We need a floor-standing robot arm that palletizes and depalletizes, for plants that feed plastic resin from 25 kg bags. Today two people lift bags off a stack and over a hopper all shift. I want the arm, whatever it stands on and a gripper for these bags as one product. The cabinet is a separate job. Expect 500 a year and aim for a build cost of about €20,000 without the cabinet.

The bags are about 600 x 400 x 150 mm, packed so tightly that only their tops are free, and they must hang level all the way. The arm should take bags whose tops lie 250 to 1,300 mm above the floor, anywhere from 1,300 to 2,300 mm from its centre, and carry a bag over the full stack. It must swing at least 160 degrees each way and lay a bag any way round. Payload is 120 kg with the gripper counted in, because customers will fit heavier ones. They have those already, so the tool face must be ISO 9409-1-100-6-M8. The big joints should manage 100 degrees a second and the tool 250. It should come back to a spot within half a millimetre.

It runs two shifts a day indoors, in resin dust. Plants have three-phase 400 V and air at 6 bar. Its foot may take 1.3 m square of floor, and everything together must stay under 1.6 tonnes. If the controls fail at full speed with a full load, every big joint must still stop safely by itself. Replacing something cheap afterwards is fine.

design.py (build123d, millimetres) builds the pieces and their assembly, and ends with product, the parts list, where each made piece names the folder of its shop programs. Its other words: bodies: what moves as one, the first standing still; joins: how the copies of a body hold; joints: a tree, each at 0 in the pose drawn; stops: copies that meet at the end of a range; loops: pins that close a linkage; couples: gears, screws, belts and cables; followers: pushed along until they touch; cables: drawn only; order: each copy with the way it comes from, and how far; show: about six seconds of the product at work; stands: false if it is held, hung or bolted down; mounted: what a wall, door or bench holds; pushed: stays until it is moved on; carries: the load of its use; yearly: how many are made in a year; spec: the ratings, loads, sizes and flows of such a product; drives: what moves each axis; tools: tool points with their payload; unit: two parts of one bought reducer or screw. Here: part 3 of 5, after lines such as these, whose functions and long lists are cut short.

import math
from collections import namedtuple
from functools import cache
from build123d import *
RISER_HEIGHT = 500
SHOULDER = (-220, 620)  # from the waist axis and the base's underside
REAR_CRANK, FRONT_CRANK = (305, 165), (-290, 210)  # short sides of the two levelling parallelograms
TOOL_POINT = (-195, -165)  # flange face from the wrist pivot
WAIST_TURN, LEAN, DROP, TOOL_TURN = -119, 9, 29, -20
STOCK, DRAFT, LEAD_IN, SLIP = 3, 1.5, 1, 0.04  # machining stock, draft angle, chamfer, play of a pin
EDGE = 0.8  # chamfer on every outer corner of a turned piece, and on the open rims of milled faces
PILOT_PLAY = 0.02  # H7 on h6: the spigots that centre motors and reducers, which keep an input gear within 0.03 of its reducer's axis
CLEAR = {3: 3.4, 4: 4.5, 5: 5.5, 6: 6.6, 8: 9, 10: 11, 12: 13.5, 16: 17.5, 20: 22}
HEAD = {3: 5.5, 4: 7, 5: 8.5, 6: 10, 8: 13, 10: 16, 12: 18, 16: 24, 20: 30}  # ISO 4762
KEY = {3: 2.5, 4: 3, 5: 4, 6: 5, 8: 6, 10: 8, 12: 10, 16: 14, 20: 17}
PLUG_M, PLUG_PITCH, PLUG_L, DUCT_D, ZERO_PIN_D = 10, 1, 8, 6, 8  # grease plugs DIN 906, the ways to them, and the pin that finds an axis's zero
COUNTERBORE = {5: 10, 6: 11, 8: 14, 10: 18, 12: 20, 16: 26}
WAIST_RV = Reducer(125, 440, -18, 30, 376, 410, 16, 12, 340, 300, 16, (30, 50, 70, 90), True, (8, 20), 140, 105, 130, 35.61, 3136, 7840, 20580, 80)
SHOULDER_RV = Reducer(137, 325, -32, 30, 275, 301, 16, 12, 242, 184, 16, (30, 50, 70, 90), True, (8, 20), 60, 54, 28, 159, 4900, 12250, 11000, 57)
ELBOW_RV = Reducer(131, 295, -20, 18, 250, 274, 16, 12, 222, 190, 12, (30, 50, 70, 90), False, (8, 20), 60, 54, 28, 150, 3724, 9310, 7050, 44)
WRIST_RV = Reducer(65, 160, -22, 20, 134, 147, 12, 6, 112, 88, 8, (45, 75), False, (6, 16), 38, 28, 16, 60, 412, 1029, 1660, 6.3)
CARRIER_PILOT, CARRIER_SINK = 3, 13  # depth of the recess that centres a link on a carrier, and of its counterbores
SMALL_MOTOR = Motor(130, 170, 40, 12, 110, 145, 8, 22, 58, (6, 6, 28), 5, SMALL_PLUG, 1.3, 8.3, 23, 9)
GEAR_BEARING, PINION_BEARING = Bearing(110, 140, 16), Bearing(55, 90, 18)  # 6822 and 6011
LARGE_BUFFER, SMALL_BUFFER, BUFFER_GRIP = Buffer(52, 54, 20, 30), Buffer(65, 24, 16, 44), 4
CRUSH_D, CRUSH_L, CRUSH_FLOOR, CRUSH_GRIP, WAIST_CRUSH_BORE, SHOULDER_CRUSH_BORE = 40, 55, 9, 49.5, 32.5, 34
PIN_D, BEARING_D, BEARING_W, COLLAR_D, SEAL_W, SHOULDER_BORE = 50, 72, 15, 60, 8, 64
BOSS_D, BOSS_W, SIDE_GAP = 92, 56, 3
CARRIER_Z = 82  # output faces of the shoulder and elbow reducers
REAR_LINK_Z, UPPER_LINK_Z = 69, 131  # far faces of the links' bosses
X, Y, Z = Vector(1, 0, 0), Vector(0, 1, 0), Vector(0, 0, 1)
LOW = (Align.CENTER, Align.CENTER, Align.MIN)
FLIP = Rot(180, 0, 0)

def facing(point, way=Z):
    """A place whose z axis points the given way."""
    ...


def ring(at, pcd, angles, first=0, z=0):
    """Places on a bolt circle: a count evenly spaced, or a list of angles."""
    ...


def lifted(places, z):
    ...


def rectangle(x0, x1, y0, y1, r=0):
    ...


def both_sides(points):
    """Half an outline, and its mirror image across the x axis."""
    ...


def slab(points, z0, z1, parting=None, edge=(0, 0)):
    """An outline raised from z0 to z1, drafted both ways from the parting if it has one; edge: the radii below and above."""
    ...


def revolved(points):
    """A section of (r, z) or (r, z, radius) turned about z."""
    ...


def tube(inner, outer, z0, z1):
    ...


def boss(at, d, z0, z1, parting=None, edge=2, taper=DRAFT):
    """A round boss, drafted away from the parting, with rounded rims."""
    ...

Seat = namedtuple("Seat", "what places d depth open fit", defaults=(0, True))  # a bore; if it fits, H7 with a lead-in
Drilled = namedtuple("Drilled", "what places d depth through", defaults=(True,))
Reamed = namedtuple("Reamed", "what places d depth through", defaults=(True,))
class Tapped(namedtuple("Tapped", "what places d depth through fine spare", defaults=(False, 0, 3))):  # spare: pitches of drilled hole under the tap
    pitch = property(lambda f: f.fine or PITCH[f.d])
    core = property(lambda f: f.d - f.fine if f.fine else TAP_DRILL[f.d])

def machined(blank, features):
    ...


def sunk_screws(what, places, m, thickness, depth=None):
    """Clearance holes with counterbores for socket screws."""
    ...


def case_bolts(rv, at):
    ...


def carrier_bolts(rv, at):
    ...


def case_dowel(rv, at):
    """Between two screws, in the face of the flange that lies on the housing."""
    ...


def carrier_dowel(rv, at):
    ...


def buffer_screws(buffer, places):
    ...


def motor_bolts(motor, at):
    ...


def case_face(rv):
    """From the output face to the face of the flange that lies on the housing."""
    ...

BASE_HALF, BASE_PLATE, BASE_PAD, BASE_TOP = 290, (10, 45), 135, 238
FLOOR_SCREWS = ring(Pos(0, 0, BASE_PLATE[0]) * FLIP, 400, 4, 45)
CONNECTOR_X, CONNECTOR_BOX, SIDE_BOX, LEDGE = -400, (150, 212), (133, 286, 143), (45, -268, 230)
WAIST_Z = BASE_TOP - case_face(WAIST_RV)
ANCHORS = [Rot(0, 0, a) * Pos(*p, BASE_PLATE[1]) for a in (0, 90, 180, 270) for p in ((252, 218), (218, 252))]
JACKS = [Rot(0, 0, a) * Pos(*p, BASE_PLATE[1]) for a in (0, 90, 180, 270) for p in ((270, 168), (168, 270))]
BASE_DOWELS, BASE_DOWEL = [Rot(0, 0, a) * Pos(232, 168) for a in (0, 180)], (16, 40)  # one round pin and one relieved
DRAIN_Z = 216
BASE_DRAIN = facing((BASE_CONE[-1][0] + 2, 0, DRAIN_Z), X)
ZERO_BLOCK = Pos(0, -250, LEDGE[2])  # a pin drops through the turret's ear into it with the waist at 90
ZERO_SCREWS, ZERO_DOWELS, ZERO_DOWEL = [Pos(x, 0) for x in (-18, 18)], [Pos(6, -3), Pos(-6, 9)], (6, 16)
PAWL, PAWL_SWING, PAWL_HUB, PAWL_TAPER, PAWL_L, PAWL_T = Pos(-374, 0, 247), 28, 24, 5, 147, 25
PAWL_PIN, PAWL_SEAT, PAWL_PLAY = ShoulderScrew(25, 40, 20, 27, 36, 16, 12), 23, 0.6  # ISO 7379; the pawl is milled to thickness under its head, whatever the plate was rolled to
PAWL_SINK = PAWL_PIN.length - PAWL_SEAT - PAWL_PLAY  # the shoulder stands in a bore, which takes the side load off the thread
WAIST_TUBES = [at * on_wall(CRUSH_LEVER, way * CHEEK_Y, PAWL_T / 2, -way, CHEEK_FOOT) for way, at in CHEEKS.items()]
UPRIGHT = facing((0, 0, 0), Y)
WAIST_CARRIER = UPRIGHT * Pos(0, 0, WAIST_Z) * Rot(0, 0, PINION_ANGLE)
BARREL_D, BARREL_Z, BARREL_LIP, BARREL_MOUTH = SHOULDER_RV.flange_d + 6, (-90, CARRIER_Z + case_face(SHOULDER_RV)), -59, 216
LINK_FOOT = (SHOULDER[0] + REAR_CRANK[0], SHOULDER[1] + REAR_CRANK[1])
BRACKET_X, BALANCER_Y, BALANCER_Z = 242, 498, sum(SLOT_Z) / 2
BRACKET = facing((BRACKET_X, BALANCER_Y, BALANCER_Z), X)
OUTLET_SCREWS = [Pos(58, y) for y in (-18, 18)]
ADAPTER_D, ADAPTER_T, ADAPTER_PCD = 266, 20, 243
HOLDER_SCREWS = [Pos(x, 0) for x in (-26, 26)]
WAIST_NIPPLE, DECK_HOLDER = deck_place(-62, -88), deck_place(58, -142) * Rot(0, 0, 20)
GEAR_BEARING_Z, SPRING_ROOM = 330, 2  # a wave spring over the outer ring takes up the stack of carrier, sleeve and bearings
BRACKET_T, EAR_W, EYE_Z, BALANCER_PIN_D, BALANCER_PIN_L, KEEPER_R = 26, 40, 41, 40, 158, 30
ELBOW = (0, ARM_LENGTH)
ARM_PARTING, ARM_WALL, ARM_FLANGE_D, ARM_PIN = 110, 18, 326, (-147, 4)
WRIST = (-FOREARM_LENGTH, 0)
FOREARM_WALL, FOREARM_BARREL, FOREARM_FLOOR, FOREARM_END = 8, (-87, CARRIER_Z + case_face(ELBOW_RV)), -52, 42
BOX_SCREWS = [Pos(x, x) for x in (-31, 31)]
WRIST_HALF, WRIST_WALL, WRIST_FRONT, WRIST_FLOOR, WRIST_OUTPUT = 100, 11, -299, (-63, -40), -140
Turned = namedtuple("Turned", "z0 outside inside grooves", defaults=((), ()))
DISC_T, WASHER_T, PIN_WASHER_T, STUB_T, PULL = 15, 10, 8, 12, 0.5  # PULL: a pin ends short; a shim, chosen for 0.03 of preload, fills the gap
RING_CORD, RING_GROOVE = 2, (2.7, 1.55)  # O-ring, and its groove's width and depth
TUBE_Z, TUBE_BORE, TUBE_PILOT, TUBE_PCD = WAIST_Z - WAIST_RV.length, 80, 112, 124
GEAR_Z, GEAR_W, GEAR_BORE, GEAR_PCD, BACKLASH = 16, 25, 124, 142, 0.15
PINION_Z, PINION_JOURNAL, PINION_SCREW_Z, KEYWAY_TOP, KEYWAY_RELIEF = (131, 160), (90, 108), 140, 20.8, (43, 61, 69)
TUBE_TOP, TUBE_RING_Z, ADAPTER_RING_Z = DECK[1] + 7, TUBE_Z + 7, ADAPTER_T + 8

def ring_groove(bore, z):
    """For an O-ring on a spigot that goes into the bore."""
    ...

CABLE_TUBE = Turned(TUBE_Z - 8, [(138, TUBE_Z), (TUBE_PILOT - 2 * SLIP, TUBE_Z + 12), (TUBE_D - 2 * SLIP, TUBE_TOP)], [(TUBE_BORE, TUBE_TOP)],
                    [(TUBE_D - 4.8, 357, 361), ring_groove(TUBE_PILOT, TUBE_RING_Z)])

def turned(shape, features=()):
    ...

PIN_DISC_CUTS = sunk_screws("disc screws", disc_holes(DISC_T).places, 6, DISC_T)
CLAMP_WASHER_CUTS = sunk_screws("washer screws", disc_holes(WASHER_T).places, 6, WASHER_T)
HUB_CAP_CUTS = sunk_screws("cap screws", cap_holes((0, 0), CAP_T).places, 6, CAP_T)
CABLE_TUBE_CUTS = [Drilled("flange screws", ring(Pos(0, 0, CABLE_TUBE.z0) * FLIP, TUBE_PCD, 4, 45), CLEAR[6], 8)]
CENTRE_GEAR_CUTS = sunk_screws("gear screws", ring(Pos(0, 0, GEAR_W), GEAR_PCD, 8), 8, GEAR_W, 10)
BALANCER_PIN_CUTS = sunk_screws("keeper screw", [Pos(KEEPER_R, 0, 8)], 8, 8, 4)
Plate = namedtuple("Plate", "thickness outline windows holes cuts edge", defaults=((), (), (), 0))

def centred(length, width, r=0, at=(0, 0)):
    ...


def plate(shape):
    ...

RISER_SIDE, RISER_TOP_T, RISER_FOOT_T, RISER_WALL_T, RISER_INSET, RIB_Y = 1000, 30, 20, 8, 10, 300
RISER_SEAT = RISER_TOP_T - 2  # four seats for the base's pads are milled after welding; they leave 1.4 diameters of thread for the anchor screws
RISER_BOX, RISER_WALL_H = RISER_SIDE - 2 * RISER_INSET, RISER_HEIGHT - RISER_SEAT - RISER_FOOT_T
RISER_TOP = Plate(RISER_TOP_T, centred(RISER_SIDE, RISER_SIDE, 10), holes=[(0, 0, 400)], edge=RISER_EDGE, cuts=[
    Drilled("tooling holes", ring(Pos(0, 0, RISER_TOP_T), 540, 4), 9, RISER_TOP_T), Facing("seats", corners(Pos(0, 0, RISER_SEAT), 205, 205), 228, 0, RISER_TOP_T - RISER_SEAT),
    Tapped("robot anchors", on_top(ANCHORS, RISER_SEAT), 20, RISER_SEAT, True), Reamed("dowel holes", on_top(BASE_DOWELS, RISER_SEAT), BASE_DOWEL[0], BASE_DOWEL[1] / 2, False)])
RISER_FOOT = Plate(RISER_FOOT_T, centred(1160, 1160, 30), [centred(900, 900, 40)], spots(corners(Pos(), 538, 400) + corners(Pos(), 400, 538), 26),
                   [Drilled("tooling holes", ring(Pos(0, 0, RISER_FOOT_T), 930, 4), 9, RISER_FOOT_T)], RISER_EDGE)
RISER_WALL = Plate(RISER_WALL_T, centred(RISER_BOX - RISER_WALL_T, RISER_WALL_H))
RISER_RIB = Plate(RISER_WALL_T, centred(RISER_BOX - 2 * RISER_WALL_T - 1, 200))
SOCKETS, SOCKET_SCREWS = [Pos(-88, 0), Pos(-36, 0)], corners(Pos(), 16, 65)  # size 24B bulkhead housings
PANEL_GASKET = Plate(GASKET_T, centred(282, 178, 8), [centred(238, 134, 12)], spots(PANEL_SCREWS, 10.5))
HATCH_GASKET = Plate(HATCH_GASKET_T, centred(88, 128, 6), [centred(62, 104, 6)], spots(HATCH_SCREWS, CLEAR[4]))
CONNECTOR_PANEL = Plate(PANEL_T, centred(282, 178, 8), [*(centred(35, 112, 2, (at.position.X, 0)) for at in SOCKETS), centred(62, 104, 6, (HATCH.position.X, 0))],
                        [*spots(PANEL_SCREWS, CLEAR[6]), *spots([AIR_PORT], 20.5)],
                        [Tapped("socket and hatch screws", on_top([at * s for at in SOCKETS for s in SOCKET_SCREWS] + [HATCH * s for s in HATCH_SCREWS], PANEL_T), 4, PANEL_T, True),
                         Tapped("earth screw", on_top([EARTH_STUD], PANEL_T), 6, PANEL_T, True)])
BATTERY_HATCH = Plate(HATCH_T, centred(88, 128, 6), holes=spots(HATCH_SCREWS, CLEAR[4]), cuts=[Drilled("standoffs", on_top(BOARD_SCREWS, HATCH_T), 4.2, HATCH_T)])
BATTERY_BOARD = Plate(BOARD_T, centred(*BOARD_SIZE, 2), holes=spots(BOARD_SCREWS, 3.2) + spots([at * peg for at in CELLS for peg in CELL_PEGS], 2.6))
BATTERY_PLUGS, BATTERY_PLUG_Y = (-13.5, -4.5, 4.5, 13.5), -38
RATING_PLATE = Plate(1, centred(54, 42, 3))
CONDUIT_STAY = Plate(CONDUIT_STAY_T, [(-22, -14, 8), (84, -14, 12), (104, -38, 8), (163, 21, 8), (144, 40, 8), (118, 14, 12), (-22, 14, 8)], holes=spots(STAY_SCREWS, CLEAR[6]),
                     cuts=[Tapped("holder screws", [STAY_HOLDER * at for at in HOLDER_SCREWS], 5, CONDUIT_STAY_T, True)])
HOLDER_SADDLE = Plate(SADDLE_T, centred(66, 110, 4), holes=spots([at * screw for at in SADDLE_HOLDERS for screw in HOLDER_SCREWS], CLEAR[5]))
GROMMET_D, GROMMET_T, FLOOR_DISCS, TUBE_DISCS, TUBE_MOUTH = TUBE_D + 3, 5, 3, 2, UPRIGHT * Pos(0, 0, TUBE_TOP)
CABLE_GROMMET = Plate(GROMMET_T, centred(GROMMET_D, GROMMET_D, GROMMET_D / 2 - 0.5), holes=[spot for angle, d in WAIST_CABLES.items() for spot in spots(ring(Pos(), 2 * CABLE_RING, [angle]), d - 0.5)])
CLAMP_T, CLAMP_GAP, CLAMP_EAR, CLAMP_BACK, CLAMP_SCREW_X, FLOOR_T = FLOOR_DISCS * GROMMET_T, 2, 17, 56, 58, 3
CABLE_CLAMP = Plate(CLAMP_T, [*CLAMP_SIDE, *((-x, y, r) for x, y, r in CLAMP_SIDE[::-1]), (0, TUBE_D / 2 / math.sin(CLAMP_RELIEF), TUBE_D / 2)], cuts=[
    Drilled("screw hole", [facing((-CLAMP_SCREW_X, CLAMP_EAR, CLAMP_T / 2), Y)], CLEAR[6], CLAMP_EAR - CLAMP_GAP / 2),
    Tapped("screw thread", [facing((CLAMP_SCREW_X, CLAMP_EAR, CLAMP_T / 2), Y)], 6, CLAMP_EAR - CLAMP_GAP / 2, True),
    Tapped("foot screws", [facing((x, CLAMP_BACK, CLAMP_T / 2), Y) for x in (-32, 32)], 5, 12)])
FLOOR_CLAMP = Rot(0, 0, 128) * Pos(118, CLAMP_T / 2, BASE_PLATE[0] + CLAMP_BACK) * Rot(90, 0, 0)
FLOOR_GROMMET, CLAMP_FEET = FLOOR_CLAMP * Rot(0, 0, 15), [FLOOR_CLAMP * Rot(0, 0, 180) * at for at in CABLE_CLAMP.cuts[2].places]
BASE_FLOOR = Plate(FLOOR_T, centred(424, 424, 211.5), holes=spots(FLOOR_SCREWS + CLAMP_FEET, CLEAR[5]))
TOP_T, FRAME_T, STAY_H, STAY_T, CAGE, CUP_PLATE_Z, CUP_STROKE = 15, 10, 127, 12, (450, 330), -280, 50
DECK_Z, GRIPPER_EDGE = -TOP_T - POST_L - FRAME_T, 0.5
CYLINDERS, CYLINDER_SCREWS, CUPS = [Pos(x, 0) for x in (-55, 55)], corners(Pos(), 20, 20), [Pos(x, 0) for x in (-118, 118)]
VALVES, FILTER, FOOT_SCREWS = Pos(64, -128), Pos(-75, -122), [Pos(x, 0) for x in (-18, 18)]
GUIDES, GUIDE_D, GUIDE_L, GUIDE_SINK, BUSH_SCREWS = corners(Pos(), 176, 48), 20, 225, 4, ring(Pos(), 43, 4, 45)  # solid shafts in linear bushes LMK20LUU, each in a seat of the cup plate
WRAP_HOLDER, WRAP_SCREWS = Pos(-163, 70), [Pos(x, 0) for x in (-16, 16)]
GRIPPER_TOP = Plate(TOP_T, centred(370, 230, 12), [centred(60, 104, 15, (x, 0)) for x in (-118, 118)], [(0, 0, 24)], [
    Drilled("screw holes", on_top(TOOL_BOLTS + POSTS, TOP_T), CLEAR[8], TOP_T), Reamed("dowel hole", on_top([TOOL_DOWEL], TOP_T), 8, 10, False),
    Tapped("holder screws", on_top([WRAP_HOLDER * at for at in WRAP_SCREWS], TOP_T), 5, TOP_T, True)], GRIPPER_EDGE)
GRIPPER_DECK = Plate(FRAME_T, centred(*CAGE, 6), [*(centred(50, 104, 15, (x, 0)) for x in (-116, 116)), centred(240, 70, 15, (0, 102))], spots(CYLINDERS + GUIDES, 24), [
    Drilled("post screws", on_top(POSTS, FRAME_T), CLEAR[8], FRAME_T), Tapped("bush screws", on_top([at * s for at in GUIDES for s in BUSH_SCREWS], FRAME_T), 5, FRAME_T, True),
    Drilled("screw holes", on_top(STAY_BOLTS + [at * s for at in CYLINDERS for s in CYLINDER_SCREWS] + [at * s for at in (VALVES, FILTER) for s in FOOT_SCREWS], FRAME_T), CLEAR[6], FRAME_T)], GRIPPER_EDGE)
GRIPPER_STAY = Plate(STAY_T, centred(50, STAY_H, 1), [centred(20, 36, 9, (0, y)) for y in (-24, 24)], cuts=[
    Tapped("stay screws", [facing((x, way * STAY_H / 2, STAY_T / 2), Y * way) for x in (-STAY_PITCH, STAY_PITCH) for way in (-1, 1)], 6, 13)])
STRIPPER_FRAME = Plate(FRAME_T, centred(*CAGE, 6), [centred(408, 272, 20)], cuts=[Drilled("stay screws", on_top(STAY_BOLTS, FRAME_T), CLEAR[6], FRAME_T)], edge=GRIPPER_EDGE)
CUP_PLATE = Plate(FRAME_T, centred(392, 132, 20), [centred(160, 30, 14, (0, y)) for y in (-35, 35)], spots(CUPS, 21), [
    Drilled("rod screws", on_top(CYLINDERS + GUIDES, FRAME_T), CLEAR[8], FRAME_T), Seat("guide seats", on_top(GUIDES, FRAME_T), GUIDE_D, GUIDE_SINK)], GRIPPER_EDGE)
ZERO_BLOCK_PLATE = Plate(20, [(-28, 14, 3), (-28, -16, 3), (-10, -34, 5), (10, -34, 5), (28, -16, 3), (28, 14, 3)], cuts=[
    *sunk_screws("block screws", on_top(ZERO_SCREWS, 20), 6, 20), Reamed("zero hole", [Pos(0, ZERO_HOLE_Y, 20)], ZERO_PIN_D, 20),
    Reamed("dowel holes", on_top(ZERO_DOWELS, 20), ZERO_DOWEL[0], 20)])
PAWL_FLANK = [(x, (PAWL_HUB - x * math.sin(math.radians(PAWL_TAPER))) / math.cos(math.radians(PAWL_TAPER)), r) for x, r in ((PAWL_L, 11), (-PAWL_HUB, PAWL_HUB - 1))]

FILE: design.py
STOP_PAWL = Plate(PAWL_T, both_sides(PAWL_FLANK), cuts=[
    Reamed("pivot hole", [Pos(0, 0, PAWL_T)], PAWL_PIN.d, PAWL_T), Seat("head seat", [Pos(0, 0, PAWL_T)], PAWL_PIN.head_d + 2, PAWL_T - PAWL_SEAT, PAWL_PIN.d, False)])


def make_riser_top():
    return plate(RISER_TOP)


def make_riser_foot():
    return plate(RISER_FOOT)


def make_riser_wall():
    return plate(RISER_WALL)


def make_riser_rib():
    return plate(RISER_RIB)


def make_panel_gasket():
    return plate(PANEL_GASKET)


def make_hatch_gasket():
    return plate(HATCH_GASKET)


def make_cable_grommet():
    return plate(CABLE_GROMMET)


def make_cable_clamp():
    return plate(CABLE_CLAMP)


def make_base_floor():
    return plate(BASE_FLOOR)


def make_holder_saddle():
    return plate(HOLDER_SADDLE)


def make_connector_panel():
    return plate(CONNECTOR_PANEL)


def make_battery_hatch():
    return plate(BATTERY_HATCH)


def make_battery_board():
    return plate(BATTERY_BOARD)


def make_rating_plate():
    return plate(RATING_PLATE)


def make_conduit_stay():
    return plate(CONDUIT_STAY)


def make_gripper_top():
    return plate(GRIPPER_TOP)


def make_gripper_deck():
    return plate(GRIPPER_DECK)


def make_gripper_stay():
    return plate(GRIPPER_STAY)


def make_stripper_frame():
    return plate(STRIPPER_FRAME)


def make_cup_plate():
    return plate(CUP_PLATE)


def make_zero_block():
    return plate(ZERO_BLOCK_PLATE)


def make_stop_pawl():
    return plate(STOP_PAWL)


# ---------------------------------------------------------------- bought: two-stage cycloidal reducers; their teeth and lobes are not drawn
ECCENTRIC, SLEEVE_FOOT = 1.5, -106
LIP = 0.15  # the share of its section by which a shaft presses a seal back


def zones(rv):
    """The levels between output plate, discs and hold plate, and the bore for the main bearings."""
    return -round(0.3 * rv.length), -round(0.72 * rv.length), (rv.spigot_d + rv.carrier_d) / 2


def cranks(rv):
    return ring(Pos(), 2 * rv.crank_r, 3)


def crank_d(rv):
    return round(rv.length / 6)


def planet_z(rv):
    return -round(0.15 * rv.length), -round(0.06 * rv.length)


def case_rings(rv):
    """The levels of the O-rings on the case; the waist's drain passes between two."""
    return [DRAIN_Z - WAIST_Z + z for z in (10, -10)] if rv is WAIST_RV else [case_face(rv) - 12]


def face_ring_d(rv):
    """The bore of the O-ring in the output face, outside the link's screws."""
    return round((rv.carrier_pcd + CLEAR[rv.carrier_m] + rv.carrier_d) / 2 - EDGE - RING_CORD)


def face_groove(ring_d):
    return tube(ring_d + RING_CORD - RING_GROOVE[0], ring_d + RING_CORD + RING_GROOVE[0], -RING_GROOVE[1], 0)


def make_reducer_case(rv):
    front, back, bore = zones(rv)
    with BuildPart() as case:
        add(turned(Turned(4 - rv.length, [(rv.spigot_d - PILOT_PLAY, case_face(rv)), (rv.flange_d, rv.flange_top), (rv.spigot_d, -6)], [(bore, back), (rv.carrier_d + 2, front), (bore, -6)],
                          [ring_groove(rv.spigot_d, z) for z in case_rings(rv)])))
        with Locations(*case_bolts(rv, Pos())):
            Hole(CLEAR[rv.case_m] / 2, -case_face(rv) + 1)
    drain = [Drilled("drain", [facing((rv.spigot_d / 2, 0, DRAIN_Z - WAIST_Z), X)], DUCT_D, (rv.spigot_d - rv.carrier_d) / 2)] if rv is WAIST_RV else []
    return machined(case.part, [mating_hole(rv, case_dowel(rv, Pos())), *drain])


def mating_hole(rv, dowel):
    return Drilled("dowel hole", [dowel * FLIP], rv.dowel[0] + PILOT_PLAY, rv.dowel[1] / 2 + 1)


def main_bearing_w(rv):
    return round(0.13 * rv.length)


def make_main_bearing(rv):
    return tube(rv.carrier_d + 0.06, zones(rv)[2], 0, main_bearing_w(rv))


def make_output_seal(rv):
    return tube(rv.carrier_d - LIP * (zones(rv)[2] - rv.carrier_d), zones(rv)[2], -round(0.06 * rv.length), 0)


def carrier_threads(rv):
    if rv is WAIST_RV:
        return [Tapped("tube screws", ring(Pos(0, 0, -rv.length) * FLIP, TUBE_PCD, 4, 45), 6, 12)]
    return [] if rv.through else [Tapped("link screws", carrier_bolts(rv, Pos()), rv.carrier_m, 2 * rv.carrier_m + 2)]


def make_reducer_carrier(rv):
    front, back, _ = zones(rv)
    with BuildPart() as carrier:
        add(turned(Turned(front, [(rv.carrier_d - PILOT_PLAY, 0)], [(rv.bore, 0)])))
        add(turned(Turned(-rv.length, [(rv.carrier_d - SLIP, back)], [(TUBE_PILOT, SLEEVE_FOOT), (rv.bore, back)] if rv is WAIST_RV else [(rv.bore, back)])))
        for z in (front + main_bearing_w(rv) + 0.03, back - main_bearing_w(rv) - 1.53):
            add(tube(rv.carrier_d - 2, rv.carrier_d + 6, z, z + 1.5))  # shoulders of the main bearings
        with Locations(*carrier_bolts(rv, Pos(0, 0, back))):
            Cylinder(rv.carrier_m / 2 + 3, front - back, align=LOW)
        with Locations(*cranks(rv)):
            Hole(crank_d(rv) / 2, rv.length - 4)
            Hole(rv.crank_r - rv.sun_d / 2 + 1, 1 - planet_z(rv)[0])
        add(face_groove(face_ring_d(rv)), mode=Mode.SUBTRACT)
    through = sunk_screws("link screws", carrier_bolts(rv, Pos(0, 0, -rv.length) * FLIP), rv.carrier_m, rv.length, CARRIER_SINK) if rv.through else []
    return machined(carrier.part, [*through, *carrier_threads(rv), mating_hole(rv, carrier_dowel(rv, Pos()))])


def make_cycloid_disc(rv):
    front, back, _ = zones(rv)
    with BuildPart() as disc:
        with BuildSketch():
            with Locations((ECCENTRIC, 0)):
                Circle(rv.carrier_d / 2 - ECCENTRIC)
            Circle(rv.bore / 2 + 1, mode=Mode.SUBTRACT)
            with Locations(*carrier_bolts(rv, Pos())):
                Circle(rv.carrier_m / 2 + 3.5, mode=Mode.SUBTRACT)
            with Locations(*cranks(rv)):
                Circle(crank_d(rv) / 2, mode=Mode.SUBTRACT)
        extrude(amount=(front - back) / 4 - 0.5, both=True)
    return disc.part


def make_crankshaft(rv):
    low, high = planet_z(rv)
    return turned(Turned(4 - rv.length, [(crank_d(rv), low), (2 * rv.crank_r - rv.sun_d - 0.4, high)]))


def motor_gap(rv):
    """From a reducer's output face to its motor's flange."""
    return {SHOULDER_RV: CARRIER_Z - BARREL_Z[0] + ADAPTER_T, ELBOW_RV: CARRIER_Z - FOREARM_BARREL[0], WRIST_RV: WRIST_FLOOR[1] - WRIST_OUTPUT}[rv]


def make_input_gear(rv, motor):
    """From the motor's flange, keyed on its shaft."""
    hub, end = motor.shaft_l + 7, motor_gap(rv) + planet_z(rv)[1]
    with BuildPart() as gear:
        add(turned(Turned(8, [(rv.bore - 6, hub), (rv.sun_d, end)], [(motor.shaft_d, motor.shaft_l), (CLEAR[motor.tip_m], hub + 3), (COUNTERBORE[motor.tip_m], end)])))
        add(slab(rectangle(0, motor.shaft_d / 2 + motor.key[1] / 2 - 0.7, -motor.key[0] / 2, motor.key[0] / 2), 0, motor.shaft_l - 6), mode=Mode.SUBTRACT)
    return gear.part


SLEEVE_THREADS = [Tapped("gear screws", ring(Pos(0, 0, GEAR_Z), GEAR_PCD, 8), 8, 12, True)]


def make_input_sleeve():
    low, high = planet_z(WAIST_RV)
    journal = GEAR_BEARING_Z - WAIST_Z
    return turned(Turned(SLEEVE_FOOT, [(GEAR_BEARING.bore, SLEEVE_FOOT + GEAR_BEARING.width), (118, low), (WAIST_RV.sun_d, high), (118, GEAR_Z - 12), (160, GEAR_Z), (GEAR_BORE - SLIP, GEAR_Z + GEAR_W - 1),
                                       (118, journal), (GEAR_BEARING.bore + 0.02, journal + GEAR_BEARING.width)], [(96, journal + GEAR_BEARING.width)]), SLEEVE_THREADS)


def make_sleeve_bearing():
    return tube(GEAR_BEARING.bore + 0.06, GEAR_BEARING.d, 0, GEAR_BEARING.width)

def ball_track(bearing, play=0):
    with BuildPart() as track:
        with Locations((0, 0, bearing.width / 2)):
            Torus((bearing.d + bearing.bore) / 4, round(0.29 * (bearing.d - bearing.bore), 1) / 2 + play)
    return track.part


def make_ball_bearing_inner(bearing):
    """With its balls and cage."""
    with BuildPart() as inner:
        add(tube(bearing.bore, (2 * bearing.bore + bearing.d) / 3, 0, bearing.width))
        add(ball_track(bearing))
    return inner.part


def make_ball_bearing_outer(bearing):
    with BuildPart() as outer:
        add(tube((bearing.bore + 2 * bearing.d) / 3, bearing.d, 0, bearing.width))
        add(ball_track(bearing, 0.05), mode=Mode.SUBTRACT)
    return outer.part


def make_wave_spring():
    """Eight waves, 4 high when free."""
    waves, strip, bite = 8, 0.65, 0.15
    rise = (SPRING_ROOM + 2 * bite - strip) / 2
    rims = [Edge.make_spline([Vector(d / 2, 0, rise * (1 + math.cos(k * math.pi / 2)) - bite).rotate(Axis.Z, 90 * k / waves) for k in range(4 * waves)], periodic=True)
            for d in (GEAR_BEARING.d - 10, GEAR_BEARING.d - 0.5)]
    with BuildPart() as spring:
        extrude(Face.make_surface_from_curves(*rims), strip, dir=Z)
    return spring.part


# ---------------------------------------------------------------- bought: AC servo motors with brake and absolute encoder
CAP_OUTSIDE, MOTOR_BEARING_W, MOTOR_SEAL, SIGNAL_THREAD = 90, 14, 12, 17


def motor_levels(motor):
    """The inside of the front shield, both faces of the middle shield, and the bore for the stator."""
    middle = -round(0.66 * motor.body)
    return -motor.flange_t - 12, middle, middle - MOTOR_BEARING_W - 2, round(0.84 * motor.frame)


def power_socket(motor):
    return Location(Plane((motor.frame / 2 - 1, 0, 45 - motor.body), x_dir=Z, z_dir=X))


def signal_socket(motor):
    return Location(Plane((CAP_OUTSIDE / 2, 0, -motor.body - motor.cap / 2), x_dir=Z, z_dir=X))


def motor_ring_d(motor):
    return round(motor.pilot_d) + 5


def make_motor_housing(motor):
    front, middle, back, bore = motor_levels(motor)
    half, notch = motor.frame / 2 - 1, motor.pcd / math.sqrt(8) - HEAD[motor.bolt] / 2 - 4
    side = [(half, -notch, 3), (half, notch, 3), (notch, notch, motor.bolt)]
    with BuildPart() as housing:
        add(slab(centred(motor.frame, motor.frame, 14), -motor.flange_t, 0))
        add(tube(0, motor.pilot_d - PILOT_PLAY, 0, 3.2))
        add(slab([(x * c - y * s, x * s + y * c, r) for c, s in ((1, 0), (0, 1), (-1, 0), (0, -1)) for x, y, r in side], -motor.body, -motor.flange_t))
        add(power_socket(motor) * tube(0, motor.plug.thread, -2, 14))
        for d, z0, z1 in ((bore, middle, front), (bore, 6 - motor.body, back), (2 * motor.shaft_d, front, front + MOTOR_BEARING_W), (2 * motor.shaft_d, back, middle),
                          (motor.shaft_d + MOTOR_SEAL, front, -2), (motor.shaft_d + 2, -motor.body, 4)):
            add(tube(0, d, z0, z1), mode=Mode.SUBTRACT)
        add(face_groove(motor_ring_d(motor)), mode=Mode.SUBTRACT)
        with Locations(*motor_bolts(motor, Pos())):
            Hole(CLEAR[motor.bolt] / 2, motor.flange_t)
    return housing.part


def make_motor_stator(motor):
    front, middle, _, bore = motor_levels(motor)
    return tube(round(0.55 * motor.frame), bore, middle + 8, front - 8)


def make_motor_key(motor):
    width, height, length = motor.key
    return slab(rectangle(motor.shaft_d / 2 - height / 2 - 1, motor.shaft_d / 2 + height / 2 - 1, -width / 2, width / 2), 10, 10 + length)


def rotor_threads(motor):
    return [Tapped("gear screw", [Pos(0, 0, motor.shaft_l)], motor.tip_m, 22)]


def make_motor_rotor(motor):
    front, middle, back, _ = motor_levels(motor)
    d = motor.shaft_d - 0.01
    with BuildPart() as rotor:
        add(turned(Turned(-motor.body - 18, [(12, -motor.body + 2), (d, back - 14), (round(0.6 * motor.frame), back - 8), (d, middle + 14), (round(0.55 * motor.frame) - 2, front - 14), (d, motor.shaft_l)])))
        add(make_motor_key(motor), mode=Mode.SUBTRACT)
    return machined(rotor.part, rotor_threads(motor))


def make_motor_bearing(motor):
    return tube(motor.shaft_d + 0.05, 2 * motor.shaft_d, 0, MOTOR_BEARING_W)


def make_motor_seal(motor):
    return tube(motor.shaft_d - LIP * MOTOR_SEAL, motor.shaft_d + MOTOR_SEAL, -8, -2)


def make_motor_brake(motor):
    _, _, back, bore = motor_levels(motor)
    return tube(motor.shaft_d + 6, bore - 10, 6 - motor.body, back - 14.3)


def make_motor_encoder(motor):
    return tube(12.1, 56, -motor.body - 24, -motor.body)


def make_motor_cap(motor):
    with BuildPart() as cap:
        add(boss((0, 0), CAP_OUTSIDE, -motor.body - motor.cap, -motor.body, -motor.body, 8))
        add(signal_socket(motor) * tube(0, SIGNAL_THREAD, -3, 12))
        add(tube(0, CAP_OUTSIDE - 10, 5 - motor.body - motor.cap, -motor.body), mode=Mode.SUBTRACT)
    return cap.part


SIGNAL_MOUTH = (0, 0, 48)


def make_power_plug(size):
    length, _, height = size.mouth
    with BuildPart() as plug:
        add(boss((0, 0), size.d, 3, size.height, edge=3))
        add(facing((0, 0, height), X) * turned(Turned(0, [(size.d - 6, length - 14), (size.d - 12, length)])))
        add(tube(0, size.thread, 0, 14), mode=Mode.SUBTRACT)
    return plug.part


def make_signal_plug():
    return turned(Turned(3, [(22, 20), (19, 38), (13, SIGNAL_MOUTH[2])], [(SIGNAL_THREAD, 12), (0, SIGNAL_MOUTH[2])]))


# ---------------------------------------------------------------- bought: gas balancer (x from the eye toward the other end)
BALANCER_BORE, BALANCER_ROD, BALANCER_END, BALANCER_EYE, EYE_W = 56, 40, 440, 76, 28
BALANCER_LENGTHS, PISTON_W, GLAND_W = (490, 675), 30, 50  # eye to eye, shut and open
ALONG_X = Rot(0, 90, 0)


def balancer_eye(way):
    """A sealed spherical bearing with its grease nipple, which points the given way."""
    with BuildPart() as eye:
        add(tube(BALANCER_PIN_D + 0.02, BALANCER_EYE, -EYE_W / 2, EYE_W / 2))
        add(facing(way * (BALANCER_EYE / 2 - 1), way) * make_nipple(6))
    return eye.part


def make_balancer_cylinder():
    stroke, seat = BALANCER_LENGTHS[1] - BALANCER_LENGTHS[0], BALANCER_END - GLAND_W
    with BuildPart() as cylinder:
        add(balancer_eye(-Y))
        add(ALONG_X * turned(Turned(26, [(26, 44), (72, 362), (80, 384), (68, 410), (74, BALANCER_END)],
                                    [(0, 60), (BALANCER_BORE - 6, seat - stroke - PISTON_W), (BALANCER_BORE, seat), (BALANCER_ROD + 0.06, BALANCER_END)])))
        add(slab(rectangle(300, 356, -54, -28, 5), -22, 22, None, (2, 2)))  # block with the bursting disc
        add(facing((302, -42, 0), -X) * turned(Turned(0, [(9, 62), (16, 86), (9, 150), (14, 170)])))  # filling line with its union and capped valve
    return cylinder.part


def make_balancer_rod():
    piston = BALANCER_LENGTHS[1] - BALANCER_END + GLAND_W
    with BuildPart() as rod:
        add(balancer_eye(-X))
        add(ALONG_X * turned(Turned(26, [(26, 46), (BALANCER_ROD, piston), (BALANCER_BORE - 0.06, piston + PISTON_W)])))
    return rod.part


# ---------------------------------------------------------------- bought: small parts
@cache
def make_screw(m, length):
    with BuildPart() as screw:
        add(revolved([(0, -length), (m / 2 - 0.1 * m, -length), (m / 2, 0.1 * m - length), (m / 2, 0), (HEAD[m] / 2, 0), (HEAD[m] / 2, 0.9 * m), (HEAD[m] / 2 - 0.1 * m, m), (0, m)]))
        with BuildSketch(Plane.XY.offset(m)):
            RegularPolygon(KEY[m] / 2, 6, major_radius=False)
        extrude(amount=-0.55 * m, mode=Mode.SUBTRACT)
    return screw.part


def make_bolt(m, length, flats, head):
    with BuildPart() as bolt:
        with BuildSketch():
            RegularPolygon(flats / 2, 6, major_radius=False)
        extrude(amount=head)
        add(tube(0, m, -length, 0))
    return bolt.part


def make_dowel(d, length):
    return turned(Turned(0, [(d, length)]))


def make_o_ring(bore, cord=RING_CORD):
    with BuildPart() as o_ring:
        Torus((bore + cord) / 2, cord / 2)
    return o_ring.part


def make_bearing_cone():
    """With its rollers and cage; the rib is at z = 0."""
    return revolved([(PIN_D / 2 + 0.6, 0), (33.4, 0), (29.9, BEARING_W - 1), (PIN_D / 2, BEARING_W - 1), (PIN_D / 2, 0.6)])


def make_bearing_cup():
    return revolved([(32.72, 3), (BEARING_D / 2, 3), (BEARING_D / 2, BEARING_W - 0.6), (BEARING_D / 2 - 0.6, BEARING_W), (29.72, BEARING_W)])


def make_lip_seal():
    r, outer = COLLAR_D / 2, BEARING_D / 2 + 0.1
    lip = r - LIP * (outer - r)
    return revolved([(r, 0), (outer, 0), (outer, SEAL_W - 0.5), (outer - 1.5, SEAL_W - 0.5), (outer - 1.5, 2), (r + 1.5, 2), (r + 1.5, 6), (lip, 6), (lip, 4), (r, 3)])


def make_buffer(size):
    with BuildPart() as buffer:
        add(slab(centred(size.length, size.width, 3), 0, size.height, None, (0, 2)))
    return machined(buffer.part, sunk_screws("screws", buffer_screws(size, [Pos(0, 0, size.height)]), 5, size.height, size.height - BUFFER_GRIP))


def make_shoulder_screw():
    top = PAWL_PIN.length + PAWL_PIN.head
    with BuildPart() as screw:
        add(turned(Turned(-PAWL_PIN.thread, [(PAWL_PIN.m, 0), (PAWL_PIN.d - SLIP, PAWL_PIN.length), (PAWL_PIN.head_d, top)])))
        with BuildSketch(Plane.XY.offset(top)):
            RegularPolygon(PAWL_PIN.key / 2, 6, major_radius=False)
        extrude(amount=-PAWL_PIN.head / 2, mode=Mode.SUBTRACT)
    return screw.part


def make_relieved_pin(d, length, relief=0):
    """Its upper half bears only along y, so that the distance to the round pin or spigot needn't be exact; its shank is p6."""
    shank, head, land, ridge = (d + 0.02) / 2, (d - relief) / 2, 3 * d / 32, 3 * d / 8
    with BuildPart() as pin:
        add(revolved([(0, 0), (shank - EDGE, 0), (shank, EDGE), (shank, length / 2), (head, length / 2), (head, length - EDGE), (head - EDGE, length), (0, length)]))
        for way in (-1, 1):
            add(slab([(way * land, -d / 2, 0), (way * ridge, 0, 0), (way * land, d / 2, 0), (way * d, d / 2, 0), (way * d, -d / 2, 0)], length / 2, length), mode=Mode.SUBTRACT)
    return pin.part


def make_grease_plug():
    with BuildPart() as plug:
        add(tube(0, PLUG_M, -PLUG_L, 0))
        with BuildSketch():
            RegularPolygon(2.5, 6, major_radius=False)
        extrude(amount=-4, mode=Mode.SUBTRACT)
    return plug.part


def make_nipple(m):
    with BuildPart() as nipple:
        add(make_bolt(m, 7, m + 2, 4))
        add(revolved([(0, 4), (2.5, 4), (2.2, 8), (3.3, 9.5), (2.2, 12), (0, 12)]))
    return nipple.part


CONDUIT_D, HOLDER_AXIS, HOLDER_GRIP, BOX_H, BOX_PORT, BOX_GRIP, OUTLET_H, OUTLET_MOUTH = 38, 26, 35, 56, 52, 6, 54, -76
WRAP_D, WRAP_AXIS, WRAP_GRIP = 22, 21, 22
GLANDS = [Pos(-14, y, BOX_H) * Rot(0, -35, 0) for y in (-14, 14)]  # slanted, so that a cable leaves the bundle in an easy bend


def make_conduit_holder():
    with BuildPart() as holder:
        add(Plane.XZ.location * slab([(-33, 0, 0), (33, 0, 0), (33, 42, 4), (14, 51, 16), (-14, 51, 16), (-33, 42, 4)], -12, 12))
        add(facing((0, 0, HOLDER_AXIS), Y) * tube(0, CONDUIT_D + 0.5, -13, 13), mode=Mode.SUBTRACT)
    return machined(holder.part, sunk_screws("screws", lifted(HOLDER_SCREWS, 52), 5, 52, 52 - HOLDER_GRIP))


def make_wrap_holder():
    with BuildPart() as holder:
        add(slab(centred(44, 16), 0, 2 * WRAP_AXIS, None, (0, 3)))
        add(facing((0, 0, WRAP_AXIS), Y) * tube(0, WRAP_D, -9, 9), mode=Mode.SUBTRACT)
    return machined(holder.part, sunk_screws("screws", lifted(WRAP_SCREWS, 2 * WRAP_AXIS), 5, 2 * WRAP_AXIS, 2 * WRAP_AXIS - WRAP_GRIP))


def make_conduit_branch():
    """Its halves close round whole cables; nothing is cut or joined in it."""
    with BuildPart() as box:
        add(slab(centred(80, 80, 8), 0, BOX_H, None, (0, 3)))
        add(facing((0, 0, BOX_H / 2), X) * tube(0, CONDUIT_D + 9, -BOX_PORT, BOX_PORT))
        with Locations(*GLANDS):
            add(tube(0, 22, -8, 16))
        add(slab([(-37, -23, 0), (-23, -23, 0), (-23, -37, 0), (37, -37, 5), (37, 23, 0), (23, 23, 0), (23, 37, 0), (-37, 37, 5)], 3, BOX_H - 3), mode=Mode.SUBTRACT)
        add(facing((0, 0, BOX_H / 2), X) * tube(0, CONDUIT_D + 0.5, -BOX_PORT, BOX_PORT), mode=Mode.SUBTRACT)
        with Locations(*GLANDS):
            add(tube(0, 14, -14, 17), mode=Mode.SUBTRACT)
    return machined(box.part, sunk_screws("screws", lifted(BOX_SCREWS, BOX_H), 5, BOX_H, BOX_H - BOX_GRIP))


def make_conduit_outlet():
    with BuildPart() as outlet:
        add(slab(rectangle(OUTLET_MOUTH + 26, 70, -30, 30, 4), 0, OUTLET_H, None, (0, 3)))
        add(Plane.YZ.location * slab(rectangle(-28, 28, 1, OUTLET_H - 2, 8), OUTLET_MOUTH, OUTLET_MOUTH + 28, None, (2, 0)))
        add(slab(rectangle(OUTLET_MOUTH + 32, 44, -25, 25, 6), -1, OUTLET_H - 4), mode=Mode.SUBTRACT)
        add(facing((OUTLET_MOUTH, 0, OUTLET_H / 2), X) * tube(0, CONDUIT_D + 0.5, -1, 40), mode=Mode.SUBTRACT)
    return machined(outlet.part, sunk_screws("screws", lifted(OUTLET_SCREWS, OUTLET_H), 6, OUTLET_H, 4))


SOCKET_FLANGE, SOCKET_BACK, SOCKET_GRIP = 4, -24, -58
POWER_LEADS, SIGNAL_LEADS = [(-8, 26, 13), (8, 26, 13), (-8, 0, 13), (8, 0, 9), (0, -30, 5)], [(-8, 26, 7.5), (8, 26, 7.5), (-8, 4, 7.5), (8, 4, 7.5), (0, -12, 7), *((x / 2, -30, 2.6) for x in BATTERY_PLUGS)]


def make_panel_socket(leads):
    with BuildPart() as socket:
        add(slab(centred(43, 140, 5), 0, SOCKET_FLANGE))
        add(slab(centred(43, 120, 4), SOCKET_FLANGE, 29))
        add(slab(centred(34, 111, 2), SOCKET_GRIP, 0))
        add(slab(centred(40, 100), SOCKET_GRIP + 8, SOCKET_BACK), mode=Mode.SUBTRACT)  # the grip frame clamps each lead
        for x, y, d in leads:
            add(Pos(x, y) * tube(0, d, SOCKET_GRIP, SOCKET_GRIP + 8), mode=Mode.SUBTRACT)
        add(slab(centred(35, 112, 2), 12, 30), mode=Mode.SUBTRACT)
    return machined(socket.part, [Drilled("screws", lifted(SOCKET_SCREWS, SOCKET_FLANGE), CLEAR[4], SOCKET_FLANGE)])


def make_air_union():
    with BuildPart() as union:
        add(make_bolt(20, 22, 24, 10))
        add(tube(0, 10, -22, 10), mode=Mode.SUBTRACT)
    return union.part


def make_nut(m, flats, height):
    with BuildPart() as nut:
        with BuildSketch():
            RegularPolygon(flats / 2, 6, major_radius=False)
            Circle(m / 2, mode=Mode.SUBTRACT)
        extrude(amount=height)
    return nut.part


CYLINDER_H, ROD_D, CYLINDER_BORE, PISTON_H, ROD_WASHER_T = 90, 16, 40, 16, 1.6
CYLINDER_THREADS = [Tapped("screws", [FLIP * at for at in CYLINDER_SCREWS], 6, 14)]
ROD_END = CUP_PLATE_Z - DECK_Z
ROD_THREADS = [Tapped("rod screw", [Pos(0, 0, ROD_END) * FLIP], 8, 18)]
FOOT_THREADS = [Tapped("screws", [FLIP * at for at in FOOT_SCREWS], 6, 14)]
VALVE_SIZE, VALVE_PITCH, FILTER_H, EJECTOR_H = (152, 56, 130), 22, 135, 44
SENSE_PORT, BLOW_PORT, PORT_TOP, VALVE_SOCKET = Pos(0, 20), Pos(0, -20), EJECTOR_H + 10, facing((VALVE_SIZE[0] / 2, -8, 85), X)


def make_air_cylinder():
    with BuildPart() as cylinder:
        add(slab(centred(52, 52, 5), 0, CYLINDER_H))
        add(tube(0, CYLINDER_BORE, 20, 20 + PISTON_H + CUP_STROKE), mode=Mode.SUBTRACT)
        add(tube(0, ROD_D + 0.06, 0, 20), mode=Mode.SUBTRACT)
        for z in (14, CYLINDER_H - 10):
            add(facing((0, -26, z), -Y) * tube(0, 12, 0, 12))
    return machined(cylinder.part, CYLINDER_THREADS)


def make_piston_rod():
    return turned(Turned(ROD_END, [(ROD_D, 20 + CUP_STROKE), (CYLINDER_BORE - 0.06, 20 + CUP_STROKE + PISTON_H)]), ROD_THREADS)


GUIDE_THREADS = [Tapped("rod screw", [FLIP], 8, 20)]


def make_guide_rod():
    return turned(Turned(0, [(GUIDE_D - 0.01, GUIDE_L)]), GUIDE_THREADS)


def make_guide_bush():
    with BuildPart() as bush:
        add(slab(centred(42, 42, 6), 0, 8))
        add(turned(Turned(8, [(32, 80)])))
        add(tube(0, GUIDE_D + SLIP, 0, 80), mode=Mode.SUBTRACT)
    return machined(bush.part, sunk_screws("screws", lifted(BUSH_SCREWS, 8), 5, 8, 5))


def make_suction_cup():
    return revolved([(6, 24), (10, 24), (10, 0), (30, 0), (30, -12), (58, -17, 3), (44, -27, 3), (68, -34, 3), (56, -42, 3), (76, -54), (72, -54),
                     (50, -42, 3), (59, -35, 1), (37, -28, 3), (46, -20, 1), (6, -14)])


def make_ejector():
    with BuildPart() as ejector:
        add(slab(rectangle(-24, 24, -50, 40, 6), 0, EJECTOR_H, None, (0, 4)))
        add(facing((0, -50, EJECTOR_H / 2 + 2), -Y) * turned(Turned(0, [(24, 8), (42, 72)])))  # silencer
        add(facing((0, 40, EJECTOR_H / 2), Y) * tube(0, 14, 0, 14))
        with Locations(SENSE_PORT, BLOW_PORT):
            add(tube(0, 11, EJECTOR_H, PORT_TOP))  # both on the cup's side of the check valve
        add(tube(0, 20, 0, 18), mode=Mode.SUBTRACT)
    return ejector.part


def make_valve_terminal():
    length, width, height = VALVE_SIZE
    with BuildPart() as terminal:
        add(slab(centred(length, width, 4), 0, 46))
        with Locations(*((13 - length / 2 + k * VALVE_PITCH, 0, 46) for k in range(4))):
            Box(19, width - 8, 52, align=LOW)  # valves
        add(slab(rectangle(15, length / 2, -width / 2, width / 2, 4), 46, height, None, (0, 3)))  # input and output node with the vacuum switches
        add(VALVE_SOCKET * tube(0, SIGNAL_THREAD, -1, 12))
    return machined(terminal.part, FOOT_THREADS)


def make_air_filter():
    with BuildPart() as unit:
        add(slab(centred(52, 52, 6), 0, 50))
        add(turned(Turned(50, [(46, 96), (34, 108), (40, FILTER_H)])))
        add(facing((0, -26, 26), -Y) * turned(Turned(0, [(40, 14)])))  # gauge
    return machined(unit.part, FOOT_THREADS)


# ---------------------------------------------------------------- where the links stand
FOOT = Pos(0, 0, RISER_HEIGHT) * Rot(0, 0, 180 - WAIST_TURN)
TURRET = Pos(0, 0, RISER_HEIGHT) * Rot(90, 0, 0)
ARM = TURRET * Pos(*SHOULDER) * Rot(0, 0, LEAN)
PLATE = ARM * Pos(*ELBOW) * Rot(0, 0, -LEAN)
FOREARM = PLATE * Rot(0, 0, DROP)
HAND = FOREARM * Pos(*WRIST) * Rot(0, 0, -DROP)
TOOL = HAND * Pos(*TOOL_POINT) * UPRIGHT * Rot(0, 0, TOOL_TURN)
REAR_LINK = TURRET * Pos(*LINK_FOOT, REAR_LINK_Z + BOSS_W / 2) * Rot(0, 0, LEAN)
UPPER_LINK = PLATE * Pos(*FRONT_CRANK, UPPER_LINK_Z + BOSS_W / 2) * Rot(0, 0, DROP)
FRONT_EYE, REAR_EYE = (ARM * Pos(*ARM_PIN, BALANCER_Z)).position, (TURRET * BRACKET * Pos(0, 0, EYE_Z)).position
BALANCER = Location(Plane(FRONT_EYE, x_dir=REAR_EYE - FRONT_EYE, z_dir=-Y))
BALANCER_LENGTH = (REAR_EYE - FRONT_EYE).length
UP, DOWN, NEAR, FAR = Z, -Z, -Y, Y


# ---------------------------------------------------------------- the copies, in the order in which they go together
# Screws are class 12.9 and go in with threadlocker; under the heads of those in a reducer's carrier it also keeps the grease in.
COPIES, JOINS = {}, []


def numbers(vector):
    return [round(v, 4) for v in vector]


def way_of(at, way=Z):
    return (at * Pos(way)).position - at.position


def copies(piece, body, *where):
    """Books copies of a piece on a body, and gives their names."""
    booked = COPIES.setdefault(piece, [])
    booked += [(body, at) for at in where]
    return [f"{piece}-{k + 1}" for k in range(len(booked) - len(where), len(booked))]


def placed(piece, shape):
    return [at * shape for _, at in COPIES[piece]]


def put(names, way=None, travel=100):
    return [{"put": names, **({"from": numbers(way), "travel": travel} if way is not None else {})}]


def aside(name, steps, way, travel):
    """A group that is built on the bench and then put on."""
    return [{"group": name, "steps": steps}, *put(["@" + name], way, travel)]


def fitted(piece, body, where, travel=60, join=None):
    """Copies that go in along their own z axis; join: (kind, the copy that holds them)."""
    names = copies(piece, body, *where)
    JOINS.extend([name, join[1], join[0]] for name in names if join)
    return put(names, way_of(where[0]), travel)


def screws(m, length, body, at, where, sunk=0, travel=0, painted=False):
    return fitted(f"{'Painted screw' if painted else 'Screw'} M{m}x{length}", body, lifted([at * place for place in where], -sunk), length + sunk + travel + 10)


def reducer(name, rv, case_body, case_at, carrier_body, carrier_at):
    front, back, _ = zones(rv)
    parts = copies(f"{name} reducer case", case_body, case_at) + copies(f"{name} reducer carrier", carrier_body, carrier_at)
    parts += copies(f"{name} main bearing", case_body, case_at * Pos(0, 0, front), case_at * Pos(0, 0, back) * FLIP) + copies(f"{name} output seal", case_body, case_at * Pos(0, 0, -6))
    parts += copies(f"{name} cycloid disc", carrier_body, *(carrier_at * Pos(0, 0, back + (front - back) * (k + 0.5) / 2) * Rot(0, 0, 120 * k) for k in (0, 1)))
    parts += copies(f"{name} crankshaft", carrier_body, *(carrier_at * at for at in cranks(rv)))
    if rv is WAIST_RV:
        parts += copies("Waist input sleeve", "centre gear", carrier_at) + copies("Waist sleeve bearing", carrier_body, carrier_at * Pos(0, 0, SLEEVE_FOOT))
        parts += copies("Waist output seal", case_body, case_at * Pos(0, 0, 4 - rv.length) * FLIP)  # sealed at both ends, for the base is dry
    rings = [step for z in case_rings(rv) for step in fitted(f"{name} case ring", case_body, [case_at * Pos(0, 0, z) * FLIP], rv.length)]
    return put(parts) + rings + fitted(f"{name} face ring", carrier_body, [carrier_at * Pos(0, 0, -RING_GROOVE[1] / 2)], 20)


def dowels(size, body, piece, *where):
    """Pressed half way into a piece."""
    return fitted("Dowel {}x{}".format(*size), body, lifted(where, -size[1] / 2), size[1], ("press", piece))


def diamond_pins(size, body, piece, *where):
    """Pressed half way into a piece, relieved toward the spigot or the round pin."""
    return fitted("Relieved pin {}x{}".format(*size), body, lifted(where, -size[1] / 2), size[1], ("press", piece))


def buffers(name, size, body, frame, places):
    return [step for at in places for step in fitted(name, body, [frame * at], 10) + screws(5, 16, body, frame, buffer_screws(size, [at * Pos(0, 0, BUFFER_GRIP)]), travel=4)]


def crush_tubes(name, body, frame, places):
    return [step for at in places for step in fitted(name, body, [frame * at], 10) + screws(5, 60, body, frame, [at * Pos(0, 0, CRUSH_GRIP)], travel=4)]


def cable_clamp(body, at, grommets, first, way_out=()):
    """Both halves round the grommets, the first of which is at the given place, and round whatever else stands in their bore."""
    discs = copies("Cable grommet", body, *(first * Pos(0, 0, k * GROMMET_T) for k in range(grommets)))
    sides = [at * Rot(0, 0, turn) for turn in (180, 0)]
    halves = copies("Cable clamp", body, *sides)
    JOINS.extend([half, disc, "clamp"] for half in halves for disc in discs)
    steps = [step for disc in discs for step in put([disc], way_of(at), 20)]
    steps += [{"put": [half], "path": [numbers(way) for way in (way_of(side, Y * 6), way_of(side, Z * 40), *way_out)]} for half, side in zip(halves, sides)]
    return steps + [step for side in sides for step in screws(6, 30, body, side, CABLE_CLAMP.cuts[0].places)]


def plug(body, at):
    return fitted("Grease plug", body, [at * Pos(0, 0, -0.5)], 15)


def servo(size, motor, body, rotor, at, gear, plug_turn=0, gear_turn=0):
    """A motor with its O-ring, its plugs and the gear on its shaft."""
    front, _, back, _ = motor_levels(motor)
    shaft = at * Rot(0, 0, gear_turn)
    parts = [name for part in ("housing", "stator", "seal", "brake", "encoder", "cap") for name in copies(f"{size} motor {part}", body, at)]
    parts += copies(f"{size} motor bearing", body, at * Pos(0, 0, front), at * Pos(0, 0, back)) + copies(f"{size} motor rotor", rotor, shaft) + copies(f"{size} motor key", rotor, shaft)
    steps = put(parts) + fitted("Small motor ring" if motor is SMALL_MOTOR else "Motor ring", body, [at * Pos(0, 0, -RING_GROOVE[1] / 2)], 100)
    if gear == "Waist pinion":
        bearing = shaft * Pos(0, 0, PINION_JOURNAL[0])
        rings = put(copies("Pinion bearing inner", rotor, bearing) + copies("Pinion bearing outer", body, bearing), way_of(at, -Z), PINION_JOURNAL[1])
        JOINS.append(["Pinion bearing inner-1", "Waist pinion-1", "press"])
        steps += aside("waist pinion", put(copies(gear, rotor, shaft)) + rings, way_of(at), 90)
    else:
        steps += fitted(gear, rotor, [shaft], 90)
    length, seat = (80, PINION_SCREW_Z) if gear == "Waist pinion" else (25, motor.shaft_l + 10)
    steps += screws(motor.tip_m, length, rotor, shaft, [Pos(0, 0, seat)], travel=100)
    return steps + fitted(f"Power plug M{motor.plug.thread}", body, [at * power_socket(motor) * Rot(0, 0, plug_turn)]) + fitted("Signal plug", body, [at * signal_socket(motor)])


def motor_screws(motor, body, at):
    return screws(motor.bolt, 40 if motor.bolt == 12 else 25, body, at, motor_bolts(motor, FLIP * Pos(0, 0, motor.flange_t)), travel=motor.body)


def bearing_pair(link, body, pin_body, at, width, room=SEAL_W, sealed=True):
    """Two taper bearings back to back and their seals, in a boss whose far face is at z = 0."""
    steps = []
    for face, depth, seal in ((at, SEAL_W, True), (at * Pos(0, 0, width) * FLIP, room, sealed)):
        cone, cup = copies("Bearing cone", pin_body, face * Pos(0, 0, depth)), copies("Bearing cup", body, face * Pos(0, 0, depth))
        JOINS.append([*cup, link, "press"])
        steps += put(cone + cup, way_of(face, -Z), 50)
        if seal:
            steps += put(ring_name := copies("Lip seal", body, face), way_of(face, -Z), 30)
            JOINS.append([*ring_name, link, "press"])
    return steps


def shim(body, at):
    return fitted("Shim", body, [at * Pos(0, 0, -PULL)], 30)


def end_bolt(body, at):
    return fitted("Pin washer", body, [at], 30) + fitted("Pin bolt", body, [at * Pos(0, 0, PIN_WASHER_T)], 45)


def link_pin(body, at):
    return fitted("Link pin", body, [at], 80) + end_bolt(body, at * Pos(0, 0, -BOSS_W) * FLIP)


def pin_disc(body, at):
    return shim(body, at) + fitted("Pin disc", body, [at], 30) + screws(6, 20, body, at, PIN_DISC_CUTS[0].places, 6.5, painted=True)


def capped(pin_body, washer_at, body, cap_at):
    return [*shim(pin_body, washer_at), *fitted("Clamp washer", pin_body, [washer_at], 30), *screws(6, 16, pin_body, washer_at, CLAMP_WASHER_CUTS[0].places, 6.5),
            *fitted("Hub cap", body, [cap_at], 30), *screws(6, 16, body, cap_at, HUB_CAP_CUTS[0].places, 6.5, painted=True)]


def holder(body, at, length=45):
    return fitted("Conduit holder", body, [at]) + screws(5, length, body, at, lifted(HOLDER_SCREWS, HOLDER_GRIP), travel=20)


def conduit_branch(body, at):
    return fitted("Conduit branch", body, [at]) + screws(5, 16, body, at, lifted(BOX_SCREWS, BOX_GRIP), travel=BOX_H)


def earth_screw(at, length):
    steps, z = [], 0
    for piece, thickness in (("Earth lug", 1.6), ("Earth washer", 1.6), ("Toothed washer", 0.7)):
        steps, z = steps + fitted(piece, "base", [at * Pos(0, 0, z)], 20), z + thickness
    return steps + screws(6, length, "base", at, [Pos(0, 0, z)])


def balancer_pin(body, at):
    return fitted("Balancer pin", body, [at], BALANCER_PIN_L + 10) + screws(8, 16, body, at, BALANCER_PIN_CUTS[0].places, 4)


def riser_steps():
    floor = FOOT * Pos(0, 0, -RISER_HEIGHT)
    foot, top = copies("Riser foot", "base", floor), copies("Riser top", "base", FOOT * Pos(0, 0, -RISER_SEAT))
    ribs = copies("Riser rib", "base", *(FOOT * facing((0, y + RISER_WALL_T / 2, -RISER_SEAT - 100), -Y) for y in (-RIB_Y, RIB_Y)))
    walls = copies("Riser wall", "base", *(floor * Rot(0, 0, a) * facing((RISER_WALL_T / 2, RISER_BOX / 2, RISER_FOOT_T + RISER_WALL_H / 2), -Y) for a in (0, 90, 180, 270)))
    JOINS.extend([a, b, "weld"] for a, b in [*((rib, *top) for rib in ribs), *((wall, end) for wall in walls for end in foot + top), *zip(walls, walls[1:] + walls[:1])])  # MAG fillets
    across = BASE_DOWELS[0].position
    relieved = FOOT * Location(Plane(-across - Z * BASE_DOWEL[1] / 2, x_dir=across, z_dir=Z))
    return put(foot) + [step for wall in walls for step in put([wall], UP, RISER_WALL_H + 20)] + aside("riser top", put(top) + put(ribs, DOWN, 50), UP, 250) \
        + dowels(BASE_DOWEL, "base", *top, FOOT * BASE_DOWELS[0]) + fitted("Relieved pin", "base", [relieved], 40, ("press", *top))

def waist_steps():
    case, carrier = FOOT * Pos(0, 0, WAIST_Z), TURRET * WAIST_CARRIER
    steps = put(copies("Base", "base", FOOT)) + diamond_pins(WAIST_RV.dowel, "base", "Base-1", case_dowel(WAIST_RV, case))
    first, second = (at.position for at in ZERO_DOWELS)
    steps += dowels(ZERO_DOWEL, "base", "Base-1", FOOT * ZERO_BLOCK * Pos(first)) + diamond_pins(ZERO_DOWEL, "base", "Base-1", FOOT * ZERO_BLOCK * Location(Plane(second, x_dir=second - first, z_dir=Z)))
    steps += fitted("Jacking nut", "base", [FOOT * at for at in JACKS], 20) + fitted("Jacking screw", "base", [FOOT * at for at in lifted(JACKS, 15)], 70)
    steps += crush_tubes("Waist crush tube", "base", FOOT, WAIST_TUBES) + fitted("Stop pawl", "pawl", [FOOT * PAWL], 40) + fitted("Shoulder screw", "base", [FOOT * PAWL * Pos(0, 0, -PAWL_SINK)], 80)
    steps += plug("base", FOOT * BASE_DRAIN) + fitted("Zero block", "base", [FOOT * ZERO_BLOCK]) + screws(6, 25, "base", FOOT * ZERO_BLOCK, ZERO_BLOCK_PLATE.cuts[0].places, 6.5)
    steps += fitted("Rating plate", "base", [FOOT * Pos(0, LEDGE[1], SIDE_BOX[2] - 5) * Rot(90 - DRAFT, 0, 0) * Pos(0, 50)], 20, ("glue", "Base-1"))
    steps += aside("waist reducer", reducer("Waist", WAIST_RV, "base", case, "turret", carrier), UP, 120)
    steps += screws(12, 50, "base", case, case_bolts(WAIST_RV, Pos(0, 0, WAIST_RV.flange_top)))
    gear, bearing = carrier * Pos(0, 0, GEAR_Z), carrier * Pos(0, 0, GEAR_BEARING_Z - WAIST_Z)
    steps += fitted("Centre gear", "centre gear", [gear]) + screws(8, 25, "centre gear", gear, CENTRE_GEAR_CUTS[0].places, 10)
    steps += put(copies("Gear bearing inner", "centre gear", bearing) + copies("Gear bearing outer", "turret", bearing), UP, 30)
    JOINS.append(["Gear bearing inner-1", "Waist input sleeve-1", "press"])  # its outer ring slides into the turret
    steps += fitted("Wave spring", "turret", [bearing * Pos(0, 0, GEAR_BEARING.width)], 20)
    steps += aside("turret", put(copies("Turret", "turret", TURRET)) + diamond_pins(WAIST_RV.dowel, "turret", "Turret-1", carrier_dowel(WAIST_RV, carrier)), UP, 120)
    steps += screws(16, 140, "turret", carrier, carrier_bolts(WAIST_RV, Pos(0, 0, -WAIST_RV.length) * FLIP), CARRIER_SINK, 160)
    pipe = carrier * Pos(0, 0, -WAIST_Z)
    sealed = put(copies("Cable tube", "turret", pipe)) + fitted("Tube ring", "turret", [pipe * Pos(0, 0, sum(CABLE_TUBE.grooves[0][1:]) / 2)], 30)
    steps += aside("cable tube", sealed + fitted("Tube pilot ring", "turret", [pipe * Pos(0, 0, TUBE_RING_Z)], TUBE_TOP - TUBE_Z), DOWN, 400)
    steps += screws(6, 16, "turret", pipe, CABLE_TUBE_CUTS[0].places, travel=160)
    mouth, floor = TURRET * TUBE_MOUTH, FOOT * Pos(0, 0, BASE_PLATE[0] - FLOOR_T)
    steps += cable_clamp("turret", mouth * Rot(0, 0, 90) * Pos(0, 0, TUBE_DISCS * GROMMET_T - CLAMP_T), TUBE_DISCS, mouth, [way_of(TURRET, Z * 150), way_of(TURRET, X * -600)])
    JOINS.extend([f"Cable clamp-{k}", "Cable tube-1", "clamp"] for k in (1, 2))
    tray = put(copies("Base floor", "base", floor)) + aside("floor clamp", cable_clamp("base", FOOT * FLOOR_CLAMP, FLOOR_DISCS, FOOT * FLOOR_GROMMET), UP, 30)
    steps += aside("base floor", tray + screws(5, 12, "base", floor, [Pos(at.position.X, at.position.Y) * FLIP for at in CLAMP_FEET]), DOWN, 130) + screws(5, 12, "base", FOOT, lifted(FLOOR_SCREWS, FLOOR_T))
    steps = aside("base and turret", steps, UP, 100)
    for at in ANCHORS:
        way_in = [numbers(UP * 100), numbers(way_of(FOOT, Vector(at.position.X, at.position.Y)))]
        steps += [{"put": copies(piece, "base", FOOT * at * Pos(0, 0, z)), "path": way_in} for piece, z in (("Anchor washer", -STOCK), ("Screw M20x80", 4 - STOCK))]
    return steps + fitted("Grease nipple", "turret", [TURRET * WAIST_NIPPLE], 20) + holder("turret", TURRET * DECK_HOLDER)
